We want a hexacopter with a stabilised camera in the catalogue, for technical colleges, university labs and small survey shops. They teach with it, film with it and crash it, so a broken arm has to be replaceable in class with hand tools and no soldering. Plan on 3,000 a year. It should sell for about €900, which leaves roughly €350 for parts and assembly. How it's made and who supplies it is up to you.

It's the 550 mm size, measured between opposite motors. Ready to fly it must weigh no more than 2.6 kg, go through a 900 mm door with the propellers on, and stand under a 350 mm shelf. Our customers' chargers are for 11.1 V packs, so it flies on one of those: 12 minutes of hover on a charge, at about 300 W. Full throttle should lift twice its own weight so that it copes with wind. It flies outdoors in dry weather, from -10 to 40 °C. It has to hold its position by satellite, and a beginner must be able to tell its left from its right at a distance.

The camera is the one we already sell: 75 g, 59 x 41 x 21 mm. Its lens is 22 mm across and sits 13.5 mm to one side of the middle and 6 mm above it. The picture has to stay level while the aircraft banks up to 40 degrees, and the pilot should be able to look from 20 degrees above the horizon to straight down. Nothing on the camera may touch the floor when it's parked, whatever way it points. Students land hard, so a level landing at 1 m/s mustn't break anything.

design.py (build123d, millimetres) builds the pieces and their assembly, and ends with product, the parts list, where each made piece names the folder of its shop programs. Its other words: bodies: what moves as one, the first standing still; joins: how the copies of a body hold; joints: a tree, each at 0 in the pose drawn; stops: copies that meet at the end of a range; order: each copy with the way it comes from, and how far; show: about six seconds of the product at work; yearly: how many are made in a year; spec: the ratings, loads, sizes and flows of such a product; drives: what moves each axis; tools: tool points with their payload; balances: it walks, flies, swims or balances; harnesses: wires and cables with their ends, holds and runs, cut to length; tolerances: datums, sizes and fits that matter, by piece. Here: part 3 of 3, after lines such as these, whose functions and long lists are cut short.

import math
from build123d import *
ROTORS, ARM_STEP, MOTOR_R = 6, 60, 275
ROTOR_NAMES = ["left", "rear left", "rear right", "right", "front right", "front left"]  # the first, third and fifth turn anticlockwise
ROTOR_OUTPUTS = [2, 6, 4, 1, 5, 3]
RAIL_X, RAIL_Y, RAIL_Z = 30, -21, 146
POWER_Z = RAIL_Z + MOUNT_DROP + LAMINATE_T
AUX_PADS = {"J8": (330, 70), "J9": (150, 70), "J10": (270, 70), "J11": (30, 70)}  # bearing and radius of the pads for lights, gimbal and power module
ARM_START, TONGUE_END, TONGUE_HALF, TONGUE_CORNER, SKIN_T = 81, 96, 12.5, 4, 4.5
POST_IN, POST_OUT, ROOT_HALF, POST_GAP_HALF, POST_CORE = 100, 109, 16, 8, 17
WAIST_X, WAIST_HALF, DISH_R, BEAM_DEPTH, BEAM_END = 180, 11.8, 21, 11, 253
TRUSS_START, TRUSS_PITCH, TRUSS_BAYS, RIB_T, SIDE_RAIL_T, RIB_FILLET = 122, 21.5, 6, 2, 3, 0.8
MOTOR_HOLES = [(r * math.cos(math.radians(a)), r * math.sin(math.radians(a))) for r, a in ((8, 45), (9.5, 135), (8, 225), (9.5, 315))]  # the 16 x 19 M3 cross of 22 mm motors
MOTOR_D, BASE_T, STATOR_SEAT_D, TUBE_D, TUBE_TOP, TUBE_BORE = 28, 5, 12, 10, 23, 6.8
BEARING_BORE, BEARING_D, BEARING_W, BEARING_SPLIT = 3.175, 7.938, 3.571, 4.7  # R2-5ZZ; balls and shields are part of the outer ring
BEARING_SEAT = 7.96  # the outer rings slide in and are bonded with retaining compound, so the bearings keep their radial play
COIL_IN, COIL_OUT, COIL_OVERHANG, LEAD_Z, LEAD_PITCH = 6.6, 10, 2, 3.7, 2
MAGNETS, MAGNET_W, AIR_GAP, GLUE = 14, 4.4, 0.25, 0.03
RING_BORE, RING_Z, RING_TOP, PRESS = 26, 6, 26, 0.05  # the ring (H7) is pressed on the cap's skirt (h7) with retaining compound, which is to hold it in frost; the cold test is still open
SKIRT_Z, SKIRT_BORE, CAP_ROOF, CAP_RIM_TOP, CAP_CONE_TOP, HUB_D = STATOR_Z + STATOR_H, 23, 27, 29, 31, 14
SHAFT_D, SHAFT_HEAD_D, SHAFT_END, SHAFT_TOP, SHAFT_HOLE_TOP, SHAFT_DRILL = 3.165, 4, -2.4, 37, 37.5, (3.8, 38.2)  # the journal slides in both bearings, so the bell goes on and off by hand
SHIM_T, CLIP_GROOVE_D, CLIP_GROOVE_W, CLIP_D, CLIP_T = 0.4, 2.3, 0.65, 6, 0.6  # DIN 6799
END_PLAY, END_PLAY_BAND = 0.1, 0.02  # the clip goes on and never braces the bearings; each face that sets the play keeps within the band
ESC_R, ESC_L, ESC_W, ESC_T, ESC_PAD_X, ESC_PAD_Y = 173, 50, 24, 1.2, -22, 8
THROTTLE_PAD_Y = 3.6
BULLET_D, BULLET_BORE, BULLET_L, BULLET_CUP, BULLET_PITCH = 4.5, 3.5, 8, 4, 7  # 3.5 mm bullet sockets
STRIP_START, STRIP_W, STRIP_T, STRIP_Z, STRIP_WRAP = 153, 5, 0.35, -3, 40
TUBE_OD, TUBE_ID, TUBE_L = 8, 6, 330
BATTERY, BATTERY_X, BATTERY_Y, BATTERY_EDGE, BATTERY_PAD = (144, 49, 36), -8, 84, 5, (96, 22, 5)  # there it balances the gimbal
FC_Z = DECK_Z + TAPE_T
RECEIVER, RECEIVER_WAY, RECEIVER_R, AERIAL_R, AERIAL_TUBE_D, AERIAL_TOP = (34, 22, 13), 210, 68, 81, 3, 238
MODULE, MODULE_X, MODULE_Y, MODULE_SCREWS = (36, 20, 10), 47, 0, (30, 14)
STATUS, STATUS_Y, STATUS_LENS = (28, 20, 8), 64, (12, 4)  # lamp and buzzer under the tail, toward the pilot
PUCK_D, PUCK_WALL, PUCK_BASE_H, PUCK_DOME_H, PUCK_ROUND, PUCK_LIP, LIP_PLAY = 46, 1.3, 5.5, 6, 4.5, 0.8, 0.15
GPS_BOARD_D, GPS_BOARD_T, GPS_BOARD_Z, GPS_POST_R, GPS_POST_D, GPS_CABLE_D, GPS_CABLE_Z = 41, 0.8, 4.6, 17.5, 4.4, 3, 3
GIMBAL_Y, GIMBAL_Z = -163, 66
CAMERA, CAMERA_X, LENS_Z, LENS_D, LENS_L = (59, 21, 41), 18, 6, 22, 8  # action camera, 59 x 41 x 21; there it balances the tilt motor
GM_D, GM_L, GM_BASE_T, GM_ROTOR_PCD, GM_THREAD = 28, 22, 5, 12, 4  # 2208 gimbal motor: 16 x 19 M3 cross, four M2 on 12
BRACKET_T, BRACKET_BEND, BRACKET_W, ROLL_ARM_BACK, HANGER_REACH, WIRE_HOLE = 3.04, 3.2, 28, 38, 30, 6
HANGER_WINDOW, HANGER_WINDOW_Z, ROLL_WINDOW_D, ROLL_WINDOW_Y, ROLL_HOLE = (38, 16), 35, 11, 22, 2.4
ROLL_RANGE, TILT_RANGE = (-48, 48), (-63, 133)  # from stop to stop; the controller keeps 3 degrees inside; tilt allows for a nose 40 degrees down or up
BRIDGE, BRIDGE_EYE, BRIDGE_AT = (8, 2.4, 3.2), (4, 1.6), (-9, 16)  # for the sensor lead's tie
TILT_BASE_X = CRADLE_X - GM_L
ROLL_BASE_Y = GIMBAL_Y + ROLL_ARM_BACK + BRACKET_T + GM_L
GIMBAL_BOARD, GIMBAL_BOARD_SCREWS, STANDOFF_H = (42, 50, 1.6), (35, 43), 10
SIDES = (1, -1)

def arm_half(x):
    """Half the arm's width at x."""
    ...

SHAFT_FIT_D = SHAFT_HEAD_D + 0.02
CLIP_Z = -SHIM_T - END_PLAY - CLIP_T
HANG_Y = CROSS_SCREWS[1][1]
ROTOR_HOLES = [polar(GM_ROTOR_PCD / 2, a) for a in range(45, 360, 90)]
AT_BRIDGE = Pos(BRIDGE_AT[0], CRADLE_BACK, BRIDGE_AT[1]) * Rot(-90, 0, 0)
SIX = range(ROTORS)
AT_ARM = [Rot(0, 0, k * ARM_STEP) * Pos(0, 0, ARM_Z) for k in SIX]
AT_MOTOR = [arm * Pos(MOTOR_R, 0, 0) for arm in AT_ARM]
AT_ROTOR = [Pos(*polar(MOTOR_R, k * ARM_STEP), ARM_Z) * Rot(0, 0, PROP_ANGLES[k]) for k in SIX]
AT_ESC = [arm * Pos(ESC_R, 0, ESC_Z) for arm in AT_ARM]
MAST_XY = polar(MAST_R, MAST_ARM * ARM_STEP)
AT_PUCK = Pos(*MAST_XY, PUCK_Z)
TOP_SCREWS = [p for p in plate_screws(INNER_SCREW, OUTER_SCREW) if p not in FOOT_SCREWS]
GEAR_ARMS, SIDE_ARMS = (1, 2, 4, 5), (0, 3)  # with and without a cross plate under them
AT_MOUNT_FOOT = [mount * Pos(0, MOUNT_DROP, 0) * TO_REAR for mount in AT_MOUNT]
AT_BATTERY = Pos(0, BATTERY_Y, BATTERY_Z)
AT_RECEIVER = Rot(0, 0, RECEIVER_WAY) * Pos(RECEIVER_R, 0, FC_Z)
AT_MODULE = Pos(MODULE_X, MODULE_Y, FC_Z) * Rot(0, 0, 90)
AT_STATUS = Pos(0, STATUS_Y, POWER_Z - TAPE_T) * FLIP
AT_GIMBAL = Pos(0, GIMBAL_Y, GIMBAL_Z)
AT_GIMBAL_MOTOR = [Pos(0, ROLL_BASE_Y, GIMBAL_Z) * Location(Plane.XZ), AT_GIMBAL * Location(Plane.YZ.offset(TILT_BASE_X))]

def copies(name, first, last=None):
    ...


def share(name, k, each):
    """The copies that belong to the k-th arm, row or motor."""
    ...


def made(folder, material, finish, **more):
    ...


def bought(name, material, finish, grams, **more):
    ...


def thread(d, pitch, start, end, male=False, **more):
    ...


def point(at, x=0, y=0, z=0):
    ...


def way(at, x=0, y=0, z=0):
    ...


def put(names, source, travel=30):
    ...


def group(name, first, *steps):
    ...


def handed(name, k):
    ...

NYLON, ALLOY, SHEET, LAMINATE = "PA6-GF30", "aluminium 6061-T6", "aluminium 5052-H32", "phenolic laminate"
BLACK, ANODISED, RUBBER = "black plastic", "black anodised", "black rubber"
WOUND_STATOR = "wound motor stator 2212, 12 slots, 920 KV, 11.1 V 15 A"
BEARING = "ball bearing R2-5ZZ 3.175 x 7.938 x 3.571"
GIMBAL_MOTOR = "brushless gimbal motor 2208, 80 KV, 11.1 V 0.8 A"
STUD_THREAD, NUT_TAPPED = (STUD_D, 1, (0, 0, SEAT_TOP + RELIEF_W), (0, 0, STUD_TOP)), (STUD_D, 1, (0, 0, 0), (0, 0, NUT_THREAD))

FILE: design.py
# Machine screws, set screws and propeller nuts go on with medium threadlocker
STANDARD = {"Frame screw": "ISO4762 M2.5x6", "Foot screw": "ISO4762 M2.5x8", "Motor screw": "ISO4762 M3x8", "Cross plate screw": "ISO4762 M2.5x8", "Clamp screw": "ISO4762 M3x14",
            "Roll screw": "ISO4762 M2x6", "Tilt screw": "ISO4762 M2x5", "Lens screw": "ISO4762 M2x5", "Sensor screw": "ISO4762 M2x8",
            "Gear screw": "ISO7380 M3x6", "Tray screw": "ISO7380 M3x16", "Gimbal screw": "ISO7380 M3x6", "Hanger screw": "ISO7380 M3x5", "Stator screw": "ISO7380 M3x6", "Board screw": "ISO7380 M2.5x5",
            "Socket screw": "ISO10642 M3x8", "Set screw": "ISO4026 M3x5", "Case screw": "TAPPING 2.2x13", "Shaft clip": "DIN6799 2.3"}
PIECES = {
    "Power plate": made("power_plate", "FR4", BLACK),
    "Top plate": made("top_plate", "FR4", BLACK),
    "Arm": made("arm", NYLON, BLACK),
    "Motor base": made("motor_base", ALLOY, ANODISED),
    "Bell cap CCW": made("bell_cap_ccw", ALLOY, ANODISED, threads=[thread(*STUD_THREAD, male=True)]),
    "Bell cap CW": made("bell_cap_cw", ALLOY, ANODISED, threads=[thread(*STUD_THREAD, male=True, left=True)]),
    "Flux ring": made("flux_ring", "mild steel S235", "blackened steel"),
    "Motor shaft": made("motor_shaft", "stainless steel 420", "stainless steel"),
    "Propeller CCW": made("propeller_ccw", NYLON, BLACK),
    "Propeller CW": made("propeller_cw", NYLON, BLACK),
    "Propeller washer": made("propeller_washer", ALLOY, ANODISED),
    "Propeller nut CCW": made("propeller_nut_ccw", ALLOY, ANODISED, threads=[thread(*NUT_TAPPED)]),
    "Propeller nut CW": made("propeller_nut_cw", ALLOY, ANODISED, threads=[thread(*NUT_TAPPED, left=True)]),
    "ESC board": made("esc_board", "FR4", "green plastic"),
    "Heat plate": made("heat_plate", SHEET, "aluminium"),
    "Leg frame": made("leg_frame", NYLON, BLACK),
    "Rail mount": made("rail_mount", NYLON, BLACK),
    "Skid foam": made("skid_foam", "foam", "black foam"),
    "Grommet": made("grommet", "rubber EPDM", RUBBER),
    "Sliding grommet": made("sliding_grommet", "rubber EPDM", RUBBER),
    "Tube cap": made("tube_cap", "rubber EPDM", RUBBER),
    "Cross plate": made("cross_plate", LAMINATE, BLACK),
    "Battery tray": made("battery_tray", LAMINATE, BLACK),
    "Battery pad": made("battery_pad", "foam", "black foam"),
    "Controller tape": made("controller_tape", "foam", "dark grey foam"),
    "Small tape": made("small_tape", "foam", "dark grey foam"),
    "Controller base": made("controller_base", "ABS", BLACK),
    "Controller lid": made("controller_lid", "ABS", "dark grey plastic"),
    "Controller board": made("controller_board", "FR4", "green plastic"),
    "Mast foot": made("mast_foot", SHEET, ANODISED),
    "Mast socket": made("mast_socket", ALLOY, ANODISED),
    "Mast cap": made("mast_cap", ALLOY, ANODISED),
    "Puck base": made("puck_base", "ASA", BLACK),
    "Puck dome": made("puck_dome", "ASA", BLACK),
    "GPS board": made("gps_board", "FR4", "green plastic"),
    "Gimbal plate": made("gimbal_plate", LAMINATE, BLACK),
    "Floating plate": made("floating_plate", LAMINATE, BLACK),
    "Gimbal board": made("gimbal_board", "FR4", BLACK),
    "Hanger": made("hanger", SHEET, ANODISED),
    "Roll arm": made("roll_arm", SHEET, ANODISED),
    "Cradle": made("cradle", NYLON, BLACK),
    "Camera pad": made("camera_pad", "foam", "black foam"),
    "Lens clamp": made("lens_clamp", SHEET, ANODISED),
    "Sensor board": made("sensor_board", "FR4", "green plastic"),
    "Sensor cover": made("sensor_cover", "ASA", BLACK),
    "Stator core": bought(WOUND_STATOR, "electrical steel", "steel", 13),
    "Stator winding": bought(WOUND_STATOR, "copper", "copper", 9),
    "Bearing outer ring": bought(BEARING, "bearing steel", "steel", 0.55),
    "Bearing inner ring": bought(BEARING, "bearing steel", "steel", 0.2),
    "Magnet": bought("arc magnet NdFeB N45SH 12 x 4.4 x 1.7", "neodymium", "nickel", 0.68),
    "Shaft washer": bought("shim washer 3.2 x 4.7 x 0.4, brass", "brass", "brass", 0.03),
    "ESC sleeve": bought("heat-shrink sleeve, PVC, 32 flat x 64", "PVC", "#14306e plastic", 1.5, flexible=True),
    "Bullet sleeve": bought("heat-shrink sleeve, polyolefin, 6.4 x 8", "polyolefin", BLACK, 0.05, flexible=True),
    "Bulk capacitor": bought("electrolytic capacitor 470 uF 25 V, low ESR, 105 C, 8 x 15", "aluminium", BLACK, 1.2),
    "Spring washer": bought("disc spring DIN 2093 A, 12.5 x 6.2 x 0.7, 660 N", "spring steel 51CrV4", "blackened steel", 0.51, flexible=True),
    "Power transistor": bought("MOSFET CSD17578Q5A, 30 V 25 A, 5 x 6", "epoxy and copper", BLACK, 0.09),
    "Bullet socket": bought("bullet socket 3.5 mm, gold plated, 40 A", "brass", "gold", 0.7),
    "Arm tie": bought("cable tie 2.5 x 160, nylon, 80 N", "pa66", BLACK, 0.35, flexible=True),
    "Red light strip": bought("LED strip 5 mm, 8 red lamps, 12 V 0.7 W, self-adhesive", "polyimide", "#8c1218 plastic", 1.5, flexible=True),
    "Green light strip": bought("LED strip 5 mm, 8 green lamps, 12 V 0.7 W, self-adhesive", "polyimide", "#0f7a50 plastic", 1.5, flexible=True),
    "Rail": bought("pultruded carbon tube 8 x 6 x 330", "carbon fibre", BLACK, 11),
    "Skid": bought("pultruded carbon tube 8 x 6 x 330 for skids", "carbon fibre", BLACK, 11),
    "Mast rod": bought("pultruded carbon rod 4 x 77", "carbon fibre", BLACK, 1.5),
    "Tray spacer": bought("round spacer 3.2 x 7 x 10, aluminium", "aluminium", ANODISED, 0.8),
    "Battery": bought("lithium polymer pack 3S 11.1 V 6600 mAh 25C, with XT90 and balance leads", "lithium polymer", "dark grey plastic", 556),
    "Battery strap": bought("hook-and-loop battery strap 21 x 250 with buckle", "fabric", "black fabric", 5, flexible=True),
    "Battery tie": bought("releasable cable tie 4.8 x 250, nylon, 220 N", "pa66", BLACK, 1.4, flexible=True),
    "Receiver": bought("radio receiver 2.4 GHz, 9 channels, S.BUS, 5 V 0.5 W, with aerial tube", "ABS", BLACK, 14),
    "Power module": bought("power module 7 to 26 V in, 5.3 V 2.25 A out, with voltage sense and resettable fuse", "ABS", BLACK, 22),
    "Status unit": bought("status unit, addressable RGB LED and 90 dB buzzer, 5 V 0.5 W", "ABS", "dark grey plastic", 7),
    "Damper": bought("gimbal damper ball 14 x 11 for 7 mm holes", "silicone", RUBBER, 1.2),
    "Standoff": bought("hexagon standoff M2.5 x 10, female-female, 5 across flats, brass", "brass", "brass", 1.4, threads=[thread(2.5, 0.45, (0, 0, 0), (0, 0, STANDOFF_H))]),
    "Gimbal motor stator": bought(GIMBAL_MOTOR, "aluminium and steel", ANODISED, 22, threads=[thread(3, 0.5, (x, y, 0), (x, y, GM_THREAD)) for x, y in MOTOR_HOLES]),
    "Gimbal motor rotor": bought(GIMBAL_MOTOR, "aluminium and steel", ANODISED, 17, threads=[thread(2, 0.4, (x, y, GM_L), (x, y, GM_L - GM_THREAD)) for x, y in ROTOR_HOLES]),
    "Camera": bought("action camera 59 x 41 x 21 with its own cell", "ABS", "dark grey plastic", 75),
    "ESC bumper": {"bought": "FOOT 6x3"},
    "Mast dowel": {"bought": "ISO2338 2x6"},
    "Roll stop pin": {"bought": "ISO2338 3x28"},
    "Tilt stop pin": {"bought": "ISO2338 3x24"},
    "Puck screw": {"bought": "TAPPING 2.2x6.5", "finish": "stainless steel"},  # not magnetic, beside the compass
    "Arm insert": {"bought": "INSERT M2.5x4"},
    "Gear insert": {"bought": "INSERT M3x4"},
    "Lens insert": {"bought": "INSERT M2x4"},
    "Sensor insert": {"bought": "INSERT M2x2"},
    **{name: {"bought": size, "finish": "blackened steel"} for name, size in STANDARD.items()},
}


def rotor_body(k):
    return [*(f"{name}-{k + 1}" for name in ("Flux ring", "Motor shaft", "Shaft washer", "Shaft clip", "Propeller washer", "Spring washer")),
            *(handed(name, k) for name in ("Bell cap", "Propeller", "Propeller nut")), *share("Magnet", k, MAGNETS), *share("Set screw", k, 2), *share("Bearing inner ring", k, 2)]


def arm_inserts(k):
    return share("Arm insert", k, 4), share("Arm insert", 2 * ROTORS + k, 2)


def arm_joins(k):
    n = k + 1
    return [*([insert, f"Arm-{n}", "press"] for row in arm_inserts(k) for insert in row),
            *([ring, f"Motor base-{n}", "glue"] for ring in share("Bearing outer ring", k, 2)),
            [f"Stator core-{n}", f"Motor base-{n}", "glue"], [f"Flux ring-{n}", handed("Bell cap", k), "press"], [f"Motor shaft-{n}", handed("Bell cap", k), "press"],
            *([magnet, f"Flux ring-{n}", "glue"] for magnet in share("Magnet", k, MAGNETS)),
            *([socket, f"ESC board-{n}", "solder"] for socket in share("Bullet socket", k, 3)),
            *([fet, f"{piece}-{n}", how] for fet in share("Power transistor", k, 6) for piece, how in (("ESC board", "solder"), ("Heat plate", "glue"))),
            [f"Bulk capacitor-{n}", f"ESC board-{n}", "solder"], *([foot, f"ESC board-{n}", "glue"] for foot in share("ESC bumper", k, 2)),
            [f"ESC sleeve-{n}", f"ESC board-{n}", "clamp"],  # all sleeves are shrunk on by hot air
            *([sleeve, socket, "clamp"] for sleeve, socket in zip(share("Bullet sleeve", k, 3), share("Bullet socket", k, 3))),
            *([tie, f"{held}-{n}", "tie"] for tie in share("Arm tie", k, 2) for held in ("Arm", "ESC sleeve"))]


GROMMETS = copies("Grommet", 4) + copies("Sliding grommet", 8)
JOINS = [
    *(join for k in SIX for join in arm_joins(k)),
    ["Red light strip-1", "Arm-1", "glue"], ["Green light strip-1", "Arm-4", "glue"],
    *([leg, rail, "clamp"] for leg in copies("Leg frame", 2) for rail in copies("Rail", 2)),
    *([skid, leg, "glue"] for leg in copies("Leg frame", 2) for skid in copies("Skid", 2)),
    *([f"Skid foam-{n + 1}", f"Skid-{n % 2 + 1}", "press"] for n in range(4)),
    *([cap, tube, "press"] for cap, tube in zip(copies("Tube cap", 8), 2 * (copies("Rail", 2) + copies("Skid", 2)))),
    *([f"Gear insert-{n}", f"Rail mount-{n}", "press"] for n in range(1, 13)),
    *([f"Gear insert-{13 + n}", f"Leg frame-{n // 2 + 1}", "press"] for n in range(4)),
    *([grommet, f"Rail-{n % 2 + 1}", "press"] for n, grommet in enumerate(GROMMETS)),
    *([grommet, f"Rail mount-{n}", "snap"] for n, grommet in enumerate(GROMMETS, 1)),  # rubber lips, buttoned in like the dampers'
    ["Battery pad-1", "Battery tray-1", "glue"], ["Camera pad-1", "Cradle-1", "glue"],  # self-adhesive, like the light strips
    *([band, held, "tie"] for band in ("Battery strap-1", *copies("Battery tie", 2)) for held in ("Battery-1", "Battery tray-1")),  # closed by hook and loop and by ratchets
    *([tape, held, "glue"] for tape, unit in (("Controller tape-1", "Controller base-1"), ("Small tape-1", "Receiver-1"), ("Small tape-2", "Power module-1"), ("Small tape-3", "Status unit-1"))
      for held in (unit, "Power plate-1")),  # self-adhesive
    ["Mast rod-1", "Mast socket-1", "glue"], ["Mast cap-1", "Mast rod-1", "glue"], ["Puck base-1", "Mast cap-1", "glue"],
    ["Mast dowel-1", "Mast foot-1", "press"], ["Roll stop pin-1", "Hanger-1", "press"], ["Tilt stop pin-1", "Roll arm-1", "press"],
    *([damper, plate, "snap"] for damper in copies("Damper", 4) for plate in ("Gimbal plate-1", "Floating plate-1")),
    *([insert, "Cradle-1", "press"] for insert in copies("Sensor insert", 2) + copies("Lens insert", 2)),
]

ABOVE, BELOW, FRONT, REAR, PORT, STARBOARD = (0, 0, 1), (0, 0, -1), (0, -1, 0), (0, 1, 0), (1, 0, 0), (-1, 0, 0)


def arm_steps(k):
    """Bell, motor and speed controller are built aside, and go on the arm."""
    n, outer, inner, (upper, lower) = k + 1, share("Bearing outer ring", k, 2), share("Bearing inner ring", k, 2), arm_inserts(k)
    lights = {0: [put("Red light strip-1", FRONT)], 3: [put("Green light strip-1", FRONT)]}
    return [
        group(f"bell {n}", handed("Bell cap", k), put(f"Motor shaft-{n}", BELOW), *(put(name, way(AT_ROTOR[k], s), 12) for name, s in zip(share("Set screw", k, 2), SIDES)),
              put(f"Flux ring-{n}", BELOW), put(share("Magnet", k, MAGNETS), BELOW)),  # each magnet slides up the ring into its slot; the cured bell is balanced with putty
        group(f"motor {n}", f"Motor base-{n}", put([outer[0], inner[0]], BELOW, 10), put([outer[1], inner[1]], ABOVE, 10), put([f"Stator core-{n}", f"Stator winding-{n}"], ABOVE),
              put(f"@bell {n}", ABOVE), put(f"Shaft washer-{n}", BELOW, 10), put(f"Shaft clip-{n}", way(AT_ROTOR[k], -1), 20)),
        group(f"speed controller {n}", f"ESC board-{n}", put(share("Bullet socket", k, 3), ABOVE, 10), put(share("Power transistor", k, 6), ABOVE, 10),
              put(f"Heat plate-{n}", ABOVE, 10), put(f"Bulk capacitor-{n}", BELOW, 10), put(share("ESC bumper", k, 2), ABOVE, 10), put(share("Bullet sleeve", k, 3), way(AT_ARM[k], 1), 12),
              put(f"ESC sleeve-{n}", way(AT_ARM[k], 1), 75)),  # transistors are reflowed with the board's parts, and its leads soldered before the sleeve goes on
        group(f"arm {n}", f"Arm-{n}", put(upper, ABOVE, 10), put(lower, BELOW, 10), put(f"@motor {n}", ABOVE), put(share("Motor screw", k, 4), BELOW, 60), *lights.get(k, []),
              put(f"@speed controller {n}", BELOW), {"put": share("Arm tie", k, 2), "in_place": "tied"}),
    ]


def mounts(first, last):
    return [f"@mount {n}" for n in range(first, last + 1)]


def lower_screws(k):
    return share("Cross plate screw", GEAR_ARMS.index(k), 2) if k in GEAR_ARMS else share("Frame screw", SIDE_ARMS.index(k), 2)


ORDER = [
    *(step for k in SIX for step in arm_steps(k)),
    *(group(f"mount {n}", f"Rail mount-{n}", put(f"Gear insert-{n}", way(at, 0, 0, 1), 10), put(GROMMETS[n - 1], FRONT, 10)) for n, at in enumerate(AT_MOUNT_FOOT, 1)),
    *(group(f"leg {n + 1}", f"Leg frame-{n + 1}", put(share("Gear insert", 6 + n, 2), ABOVE, 10)) for n in range(2)),
    group("controller", "Controller base-1", put("Controller board-1", ABOVE), put("Controller lid-1", ABOVE), put(copies("Case screw", 4), ABOVE), put("Controller tape-1", BELOW)),
    group("mast", "Mast foot-1", put("Mast dowel-1", ABOVE), put("Mast socket-1", ABOVE), put("Socket screw-1", BELOW),
          put("Mast rod-1", ABOVE), put("Mast cap-1", ABOVE), put("Puck base-1", ABOVE)),  # foot and cap are held by their pairs of holes while the rod's glue sets
    group("gimbal", "Floating plate-1", put(copies("Standoff", 4), ABOVE), put(copies("Board screw", 4), BELOW), put("Hanger-1", BELOW), put(copies("Hanger screw", 4), ABOVE),
          put("Gimbal board-1", ABOVE), put(copies("Board screw", 5, 8), ABOVE), put(copies("Damper", 4), BELOW), put("Gimbal plate-1", BELOW, 90), put("Roll stop pin-1", FRONT), put(mounts(9, 12), ABOVE), put(copies("Gimbal screw", 4), BELOW)),
    group("tray", "Battery tray-1", put(copies("Tray spacer", 4), ABOVE), put(mounts(5, 8), ABOVE), put(copies("Tray screw", 4), BELOW)),
    *(group(f"bridge {n + 1}", f"Cross plate-{n + 1}", put(mounts(2 * n + 1, 2 * n + 2), BELOW), put(share("Gear screw", n, 2), ABOVE)) for n in range(2)),
    *(group(f"skid {n}", f"Skid-{n}", put(f"Tube cap-{6 + n}", FRONT), put(f"Skid foam-{2 + n}", REAR, TUBE_L)) for n in (1, 2)),  # cap and sleeve stop the skid at the front leg
    group("roll arm", "Roll arm-1", put("Tilt stop pin-1", PORT)),
    group("cradle", "Cradle-1", put(copies("Sensor insert", 2), REAR), put(copies("Lens insert", 2), FRONT), put("Camera pad-1", FRONT),
          put("Sensor board-1", REAR), put("Sensor cover-1", REAR), put(copies("Sensor screw", 2), REAR)),
    {"put": copies("Rail", 2)},
    put("@leg 1", REAR, 200), put("@leg 2", FRONT, 200), put(copies("Clamp screw", 4), BELOW),
    put(["@tray", "@bridge 1"], REAR, 120), put(["@gimbal", "@bridge 2"], FRONT, 120),  # each plate holds its mounts upright and at their distances
    put(["@skid 1", "@skid 2"], FRONT, 220), put(copies("Skid foam", 2), REAR, 130), put(copies("Tube cap", 4), REAR), put(copies("Tube cap", 5, 6), FRONT),

    group("deck", "Power plate-1", put("@controller", ABOVE), put(copies("Small tape", 2), ABOVE), put(["Receiver-1", "Power module-1"], ABOVE), put("Small tape-3", BELOW), put("Status unit-1", BELOW)),
    put("@deck", ABOVE), *(step for k in GEAR_ARMS + SIDE_ARMS for step in (put(f"@arm {k + 1}", ABOVE, 60), put(lower_screws(k), BELOW, 12))),
    put("Battery pad-1", BELOW),
    put(["Gimbal motor stator-1", "Gimbal motor rotor-1"], FRONT), put(copies("Stator screw", 4), REAR), put("@roll arm", FRONT), put(copies("Roll screw", 4), FRONT),
    put(["Gimbal motor stator-2", "Gimbal motor rotor-2"], PORT), put(copies("Stator screw", 5, 8), STARBOARD), put("@cradle", FRONT, 50), put(copies("Tilt screw", 4), PORT, 70),
    put("Camera-1", FRONT), put("Lens clamp-1", FRONT), put(copies("Lens screw", 2), FRONT),
    put("Top plate-1", ABOVE, 70), put(copies("Frame screw", 2 * len(SIDE_ARMS) + 1, 2 * len(SIDE_ARMS) + len(TOP_SCREWS)), ABOVE), put("@mast", ABOVE), put(copies("Foot screw", 2), ABOVE),
    put("GPS board-1", ABOVE), put("Puck dome-1", ABOVE), put(copies("Puck screw", 3), BELOW, 12),
    put("Battery-1", BELOW), {"put": ["Battery strap-1", *copies("Battery tie", 2)], "in_place": "tied"},
    put([handed("Propeller", k) for k in SIX], ABOVE), put(copies("Propeller washer", ROTORS), ABOVE), put(copies("Spring washer", ROTORS), ABOVE), put([handed("Propeller nut", k) for k in SIX], ABOVE),
]

# ================================================================ Wiring
# Rails    11.1 V, 27 A in hover, 72 A with all rotors at their rating, 90 A for seconds: battery > XT90 > power plate > speed controllers, lights, gimbal board, power module
#          5.3 V, 0.4 A: power module > flight controller J9 > receiver, GPS board and status unit; 3.3 V is made on each board, the sensor's on the gimbal board
# Fuses    the main fuse between XT90 and power plate is still missing; single rotors get none, where one would drop the aircraft; lights, gimbal and power module each have 2 A on the power plate;
#          the controller warns and then lands on low voltage, and the charger guards each cell through the Balance lead
# Rotors   12 A rated, 15 A peak: ESC board n > Motor lead n; fed by Power lead n, commanded from flight controller J1 to J6 by Throttle lead n; no brakes or encoders;
#          three cells suit 920 rpm/V and 254 mm propellers: full throttle is 8,000 rpm (12 A, 8.2 N), on a fresh pack 8,700 (15 A, 9.7 N); hover is 5,400
# Gimbal   0.4 A a motor: gimbal board U2 > Roll lead, U3 > Tilt lead; the camera's sensor answers on I2C through the screened Sensor cable
# Sensors  GPS and compass > GPS cable > J10; receiver > Receiver lead > J7; battery voltage > Controller supply > J9
# Status   flight controller J12 > Status lead > lamp and buzzer: armed, satellite fix and home point, compass error, low battery
# Stop     there is no button: the radio disarms the rotors, and pulling the XT90 cuts everything
CELLS, VOLTS, MOTOR_AMPS, XT90_AMPS = 3, 11.1, 12, 90
MAIN_WIRE, MAIN_AMPS = "AWG8", ROTORS * MOTOR_AMPS


def socket(board, ref, **more):
    return {"board": board, "ref": ref, **more}


def end(on, by, at, place, out, row=(0, 1, 0), **more):
    return {"on": on, "by": by, "at": point(at, *place), "out": way(at, *out), "row": way(at, *row), **more}


def xt90(side, mate):
    return {"by": "XT90", "at": point(AT_XT90), "out": way(AT_XT90, side), "row": REAR, "mates": mate, "amps": XT90_AMPS}


def tie(piece, at, along):
    return {"tie": piece, "at": list(at), "along": list(along)}


def along(at, *places):
    return [point(at, *place) for place in places]


def plate_pads(ref, bearing, outward=1, rise=0.35):
    return socket("Power plate-1", ref, out=way(Rot(0, 0, bearing), outward, 0, rise))


def supply(size, amps, plus="VBAT"):
    return [[plus, "a.1", "b.1", f"{size} silicone red", amps], ["GND", "a.2", "b.2", f"{size} silicone black", amps]]


def phases(nets, to, size, amps, order="ABC"):
    return [[nets + p if p == q else f"{nets}{p}>{nets}{q}", f"a.{n}", f"{to}.{'ABC'.index(q) + 1}", f"{size} silicone black", amps] for n, (p, q) in enumerate(zip("ABC", order), 1)]


def lead(name, after, a, b, via, wires, holds=None, **run):
    return {"name": name, "after": after, "ends": {"a": a, "b": b}, "holds": holds or {}, "runs": [{"via": ["a", *via, "b"], **run}], "wires": wires}


def arm_leads(k):
    n, arm, output = k + 1, AT_ARM[k], ROTOR_OUTPUTS[k]
    gap = TRUSS_START + (TRUSS_BAYS - 0.5) * TRUSS_PITCH  # the truss' last opening
    pads = lambda ref: socket(f"ESC board-{n}", ref, out=way(arm, -1))
    return [
        lead(f"Motor lead {n}", f"Arm tie-{2 * n}", end(f"Stator winding-{n}", "lead", AT_MOTOR[k], (-MOTOR_D / 2, 0, LEAD_Z), STARBOARD, pitch=LEAD_PITCH),
             end(f"Bullet socket-{3 * k + 2}", "bullet", AT_ESC[k], (ESC_L / 2 + BULLET_L, 0, ESC_T), PORT, pitch=BULLET_PITCH, amps=40),
             [54, *along(arm, (gap + 7, 6, LEAD_Z), (gap, 9, -5), (gap - 6, 6, -15))], phases("PH", "b", "AWG20", 0.8 * MOTOR_AMPS, "BAC" if k % 2 else "ABC")),  # two crossed leads turn it clockwise
        {"name": f"Power lead {n}", "after": lower_screws(k)[-1], "ends": {"a": plate_pads(f"J{n}", k * ARM_STEP), "plus": pads("J1"), "minus": pads("J4")},
         "holds": {"fork": {"at": point(arm, POST_OUT + 5, 0, -26), "along": way(arm, 1, 0, 0.3)}},  # the wires pass on both sides of the capacitor
         "runs": [["a", 36, "fork"], ["fork", 40, "plus"], ["fork", 40, "minus"]],
         "wires": [["VBAT", "a.1", "plus.1", "AWG16 silicone red", MOTOR_AMPS], ["GND", "a.2", "minus.1", "AWG16 silicone black", MOTOR_AMPS]]},
        lead(f"Throttle lead {n}", lower_screws(k)[-1], socket("Controller board-1", f"J{output}", keyed="numbered"), pads("J2"),
             [128, *along(arm, (45, 0, -6), (TONGUE_END, 0, -12)), "spine", 24], [[f"M{output}>PWM", "a.1", "b.1", "AWG26 white", 0.01], ["GND", "a.3", "b.2", "AWG26 black", 0.01]],
             {"spine": tie(f"Arm-{n}", point(arm, TRUSS_START + 3, THROTTLE_PAD_Y - 1, -BEAM_DEPTH - 1.1), way(arm, 1))}, cover="bonded"),
    ]


def light_lead(colour, k, side, ref, length, *places):
    strip = end(f"{colour} light strip-1", "solder", AT_ARM[k], (STRIP_START + 2, side * (arm_half(STRIP_START) + STRIP_T + 0.6), STRIP_Z), (-1, side * 0.1, 0), ABOVE, pitch=2.5)
    return lead(f"{colour} light lead", FRAMED, strip, plate_pads(ref, AUX_PADS[ref][0]), [length, *along(AT_ARM[k], (POST_OUT, side * (ROOT_HALF + 3), -8), *places)], supply("AWG26", 0.05, f"V{ref}"), cover="bonded")


FRAMED, SLUNG = lower_screws(SIDE_ARMS[-1])[-1], "Lens screw-2"
AT_XT90 = Pos(-68, 119, 140) * Rot(0, -36, 0)
HANGER_BAR, HANGER_BACK, HANGER_TIE_Z = (BRACKET_W + HANGER_WINDOW[1]) / 4, ROLL_BASE_Y + BRACKET_T, GIMBAL_Z + HANGER_WINDOW_Z
AT_ROD = Pos(*MAST_XY, 0)
AT_AERIAL_TIP = AT_ROD * Pos(-1, -2.7, 286) * Rot(0, -50, 0)
GPS_CORES = [("+5V", "red"), ("TX", "yellow"), ("RX", "green"), ("SCL", "blue"), ("SDA", "white"), ("GND", "black")]
SENSOR_CORES = [("+3V3", "red"), ("SCL", "blue"), ("SDA", "white"), ("GND", "black")]
HARNESSES = [
    *(harness for k in SIX for harness in arm_leads(k)),
    light_lead("Red", 0, -1, "J8", 110, (85, -32, -25)),
    light_lead("Green", 3, 1, "J9", 145, (92, 8, -20), (85, -28, -25)),
    lead("Module lead", FRAMED, plate_pads("J11", AUX_PADS["J11"][0], -1), end("Power module-1", "lead", AT_MODULE, (MODULE[0] / 2, -2, MODULE[2] / 2), PORT, pitch=2), [23], supply("AWG24", 0.2, "VJ11")),
    lead("Controller supply", FRAMED, end("Power module-1", "lead", AT_MODULE, (MODULE[0] / 2, 5, MODULE[2] - 3), PORT, pitch=1.1), socket("Controller board-1", "J9"), [70, [28, 30, 194]],
         [[net, f"a.{n}", f"b.{n}", f"AWG26 {colour}", amps] for n, (net, colour, amps) in enumerate((("+5V", "red", 0.4), ("VSENSE", "yellow", 0.01), ("GND", "black", 0.2), ("GND", "black", 0.2)), 1)]),
    lead("Receiver lead", FRAMED, end("Receiver-1", "Dupont 3", AT_RECEIVER, (-RECEIVER[0] / 2, 0, RECEIVER[2] / 2), STARBOARD, ABOVE), socket("Controller board-1", "J7", keyed="three wires"), [44, [-26, -12, 198]],
         [["SBUS", "a.1", "b.1", "AWG26 white", 0.01], ["+5V", "a.2", "b.2", "AWG26 red", 0.1], ["GND", "a.3", "b.3", "AWG26 black", 0.1]]),
    lead("Status lead", "Status unit-1", end("Status unit-1", "lead", AT_STATUS, (STATUS[0] / 2, 0, STATUS[2] / 2), PORT, pitch=1.1), socket("Controller board-1", "J12"),
         [58, [26, 56, 166], "plate", 84, [34, -12, 165], [33, -19, 172], [28, -18, 195], [16, -16, 200]],
         [[net, f"a.{n}", f"b.{pin}", f"AWG28 {colour}", 0.1] for n, (net, pin, colour) in enumerate((("+5V", 1, "red"), ("RGB", 2, "green"), ("BUZZ", 3, "yellow"), ("GND", 5, "black")), 1)],
         {"plate": {"by": "tape", "on": "Power plate-1", "at": [RAIL_X, 12, POWER_Z - 1.3], "along": FRONT}}),
    lead("Main lead", FRAMED, plate_pads("J7", 90, rise=0.15), xt90(1, "Battery lead.b"), [37, "bridge", 74, [-4, 112, 175], [-22, 119, 166]], supply(MAIN_WIRE, MAIN_AMPS),
         {"bridge": tie("Cross plate-1", (0, HANG_Y, POWER_Z + 6), REAR)}),  # the tie keeps the pull of unplugging off the pads
    lead("Battery lead", "Battery tie-2", end("Battery-1", "lead", AT_BATTERY, (BATTERY_X - BATTERY[0] / 2, 16, -2), STARBOARD, pitch=7), xt90(-1, "Main lead.b"),
         [76, [-103, 109, 106]], supply(MAIN_WIRE, MAIN_AMPS)),
    lead("Balance lead", "Battery tie-2", end("Battery-1", "lead", AT_BATTERY, (BATTERY_X - BATTERY[0] / 2, -12, 10), STARBOARD, pitch=1.5),
         end("Battery-1", "open", AT_BATTERY, (BATTERY_X - BATTERY[0] / 2 - 5, -12, -12), ABOVE, pitch=2.5), [30],  # it ends in the JST XH plug for the charger
         [[f"CELL{n}", f"a.{n + 1}", f"b.{n + 1}", f"AWG24 silicone {'red' if n == CELLS else 'black'}", 0.3] for n in range(CELLS + 1)]),
    lead("Gimbal supply", SLUNG, plate_pads("J10", AUX_PADS["J10"][0]), socket("Gimbal board-1", "J1"), [70, [-7, -105, 173]], supply("AWG26", 0.8, "VJ10>VBAT"), cover="twisted"),
    lead("Gimbal command", SLUNG, socket("Controller board-1", "J8", keyed="numbered"), socket("Gimbal board-1", "J2"), [145, [12, -40, 195], [10, -100, 178]],
         [["TILT", "a.1", "b.1", "AWG26 white", 0.01], ["GND", "a.3", "b.5", "AWG26 black", 0.01]], cover="twisted"),
    lead("Roll lead", SLUNG, socket("Gimbal board-1", "J3", keyed="labelled"), end("Gimbal motor stator-1", "lead", AT_GIMBAL_MOTOR[0], (0, GM_D / 2, GM_BASE_T / 2), REAR, PORT, pitch=1),
         [70, [9, -103, 156], "hanger", 36], phases("R", "b", "AWG28", 0.4), {"hanger": tie("Hanger-1", (HANGER_BAR, HANGER_BACK + 1.1, HANGER_TIE_Z + 8), BELOW)}),
    lead("Tilt lead", SLUNG, socket("Gimbal board-1", "J4", keyed="labelled"), end("Gimbal motor stator-2", "lead", AT_GIMBAL_MOTOR[1] * Rot(0, 0, -140), (0, GM_D / 2, GM_BASE_T / 2), REAR, PORT, pitch=1),
         [72, [-1, -103, 156], "hanger", 90, [-16, -88, 70], [-26, -100, 52], "arm", 40], phases("T", "b", "AWG28", 0.4),
         {"hanger": tie("Hanger-1", (-HANGER_BAR + 2, HANGER_BACK + 1.1, HANGER_TIE_Z + 2), BELOW),
          "arm": tie("Roll arm-1", point(AT_GIMBAL, -24, ROLL_ARM_BACK + BRACKET_T / 2, -BRACKET_W / 2 - 1.2), STARBOARD)}, cover="twisted"),
    {"name": "Sensor cable", "after": SLUNG, "ends": {"a": socket("Gimbal board-1", "J5"), "b": socket("Sensor board-1", "J1"),  # its screen goes to GND at the gimbal board
                                                      "cores": {"by": "strip", "on": "Cradle-1", "at": point(AT_GIMBAL * AT_BRIDGE, BRIDGE[0], 0, BRIDGE[2] + 1.2), "along": PORT}},
     "holds": {"hanger": tie("Hanger-1", (-HANGER_BAR - 2, HANGER_BACK + 1.3, HANGER_TIE_Z + 10), BELOW),
               "arm": tie("Roll arm-1", point(AT_GIMBAL, TILT_BASE_X - BRACKET_T / 2, ROLL_WINDOW_Y, BRACKET_W / 2 + 1.5), FRONT),
               "cradle": tie("Cradle-1", point(AT_GIMBAL * AT_BRIDGE, z=BRIDGE[2] + 1.2), PORT)},
     "runs": [["a", 82, [-11, -101, 165], "hanger", 95, [-30, -102, 84], "arm", 100, *along(AT_GIMBAL, (-42, 4, 24), (-34, 2, 40), (-26, 17, 34)), "cradle", BRIDGE[0], "cores"], ["cores", 20, "b"]],
     "wires": [[net, f"cores.{n}", f"b.{n}", f"AWG30 PTFE {colour}", 0.01] for n, (net, colour) in enumerate(SENSOR_CORES, 1)],
     "cables": [{"kind": "4x0.05 screened robot cable", "d": 2, "from": "a", "to": "cores", "cores": [[net, str(n), str(n), colour, 0.01] for n, (net, colour) in enumerate(SENSOR_CORES, 1)]}]},
    {"name": "GPS cable", "after": "GPS board-1", "ends": {"a": socket("GPS board-1", "J1"), "b": socket("Controller board-1", "J10", after=SLUNG)},
     "holds": {"notch": {"by": "glue", "on": "Puck base-1", "at": point(AT_PUCK, 0, PUCK_WALL - PUCK_D / 2, GPS_CABLE_Z), "along": FRONT}, "mast": tie("Mast rod-1", point(AT_ROD, 1, -3.4, 247), BELOW)},
     "runs": [["a", 10, "notch", 122, [-21, -87, 303], [0, -84, 293], [10, -77, 278], [0, -68, 265], [-22, -57, 259], "mast", 90, [-14, -56, 215], [-5, -42, 200], "b"]],
     "cables": [{"kind": "6x0.05 silicone cable", "d": GPS_CABLE_D - 0.2, "from": "a", "to": "b", "cores": [[net, str(n), str(n), colour, 0.06] for n, (net, colour) in enumerate(GPS_CORES, 1)]}]},
    {"name": "Aerial", "after": "Foot screw-2",
     "ends": {"a": end("Receiver-1", "lead", AT_RECEIVER, (AERIAL_R - RECEIVER_R, 0, AERIAL_TOP - FC_Z), ABOVE), "b": end("Mast rod-1", "open", AT_AERIAL_TIP, (5, 0, 0), STARBOARD)},
     "holds": {"mast": {"by": "tape", "on": "Mast rod-1", "at": point(AT_AERIAL_TIP), "along": way(AT_AERIAL_TIP, 1)}},
     "runs": [["a", 66, "mast", 5, "b"]], "cables": [{"kind": "coax", "d": 1.13, "from": "a", "to": "b"}]},
]


# ================================================================ The whole
def spin(turns):
    return {f"rotor {name}": 360 * turns * (-1) ** k for k, name in enumerate(ROTOR_NAMES)}


# The flux ring's press fit, and the three faces that set a rotor's end play
TOLERANCES = {
    "Flux ring": {"features": [{"at": [RING_BORE / 2, 0, SKIRT_Z], "size": "H7"}]},
    **{f"Bell cap {hand}": {"features": [{"at": [(RING_BORE + PRESS) / 2, 0, (SKIRT_Z + RING_TOP) / 2], "size": "h7"}]} for hand in ("CCW", "CW")},
    "Motor shaft": {"datums": [[0, (SHAFT_D + SHAFT_FIT_D) / 4, TUBE_TOP], [0, SHAFT_FIT_D / 2, CAP_ROOF]],
                    "features": [{"at": [0, (CLIP_GROOVE_D + SHAFT_D) / 4, CLIP_Z], "place": END_PLAY_BAND}]},
    "Motor base": {"features": [{"at": [0, (TUBE_BORE + BEARING_SEAT) / 4, z], "place": END_PLAY_BAND} for z in (BEARING_W, TUBE_TOP - BEARING_W)]},
}

product = {
    "name": "Hexacopter 550 with camera gimbal",
    "yearly": 3000,
    "pieces": PIECES,
    "bodies": {"airframe": ["Power plate-1"], **{f"bell {name}": rotor_body(k) for k, name in enumerate(ROTOR_NAMES)},
               "roll link": ["Roll arm-1", "Tilt stop pin-1", "Gimbal motor rotor-1", "Gimbal motor stator-2", *copies("Roll screw", 4), *copies("Stator screw", 5, 8)],
               "tilt link": ["Cradle-1", "Gimbal motor rotor-2", "Camera-1", "Lens clamp-1", "Sensor board-1", "Sensor cover-1", *copies("Tilt screw", 4),
                             "Camera pad-1", *copies("Lens insert", 2), *copies("Lens screw", 2), *copies("Sensor insert", 2), *copies("Sensor screw", 2)]},
    "joins": JOINS,
    "tolerances": TOLERANCES,
    "joints": [*({"name": f"rotor {name}", "type": "hinge", "on": "airframe", "moves": f"bell {name}", "at": list(at.position), "axis": ABOVE} for name, at in zip(ROTOR_NAMES, AT_ROTOR)),
               {"name": "gimbal roll", "type": "hinge", "on": "airframe", "moves": "roll link", "at": point(AT_GIMBAL_MOTOR[0], z=GM_L / 2), "axis": REAR, "range": list(ROLL_RANGE)},
               {"name": "gimbal tilt", "type": "hinge", "on": "roll link", "moves": "tilt link", "at": point(AT_GIMBAL_MOTOR[1], z=GM_L / 2), "axis": PORT, "range": list(TILT_RANGE)}],
    "stops": [*({"joint": "gimbal roll", "at": angle, "between": ["Roll arm-1", "Roll stop pin-1"]} for angle in ROLL_RANGE),
              *({"joint": "gimbal tilt", "at": angle, "between": ["Cradle-1", "Tilt stop pin-1"]} for angle in TILT_RANGE)],
    # 920 rpm/V gives 0.0104 N m an ampere: 12 A rated, 15 A peak, 8,000 rpm under load
    "drives": [*({"joint": f"rotor {name}", "by": [f"Stator core-{k + 1}", f"Flux ring-{k + 1}"], "rated": 0.12, "peak": 0.15, "speed": 48000} for k, name in enumerate(ROTOR_NAMES)),
               *({"joint": f"gimbal {name}", "by": [f"Gimbal motor stator-{n}", f"Gimbal motor rotor-{n}"], "rated": 0.04, "peak": 0.08, "speed": 200} for n, name in ((1, "roll"), (2, "tilt")))],
    "tools": [{"on": "Cradle-1", "at": point(AT_GIMBAL, CAMERA_X), "payload_kg": 0.075}],
    "balances": True,
    "harnesses": HARNESSES,
    "order": ORDER,
    "show": [{"light": True, "seconds": 0.5},
             {"move": spin(2), "seconds": 1.2, "steady": True},
             {"move": {**spin(6), "gimbal tilt": 80}, "seconds": 1.5, "steady": True},
             {"move": {**spin(9), "gimbal tilt": 20, "gimbal roll": 25}, "seconds": 1.1, "steady": True},
             {"move": {**spin(12), "gimbal tilt": 0, "gimbal roll": -25}, "seconds": 1.1, "steady": True},
             {"move": {**spin(14), "gimbal roll": 0}, "seconds": 0.8, "steady": True}],
    # Mass: an estimate, 2,000 g for the aircraft with its battery and 275 g for gimbal and camera
    "spec": {"grams": 2275, "volts": VOLTS, "watts": 300, "run_hours": 0.2,
             "loads": [{"on": "Motor base-1", "newtons": 10, "way": ABOVE, "at": point(AT_MOTOR[0])}]},  # a rotor's full thrust on a fresh pack; all arms are alike
}
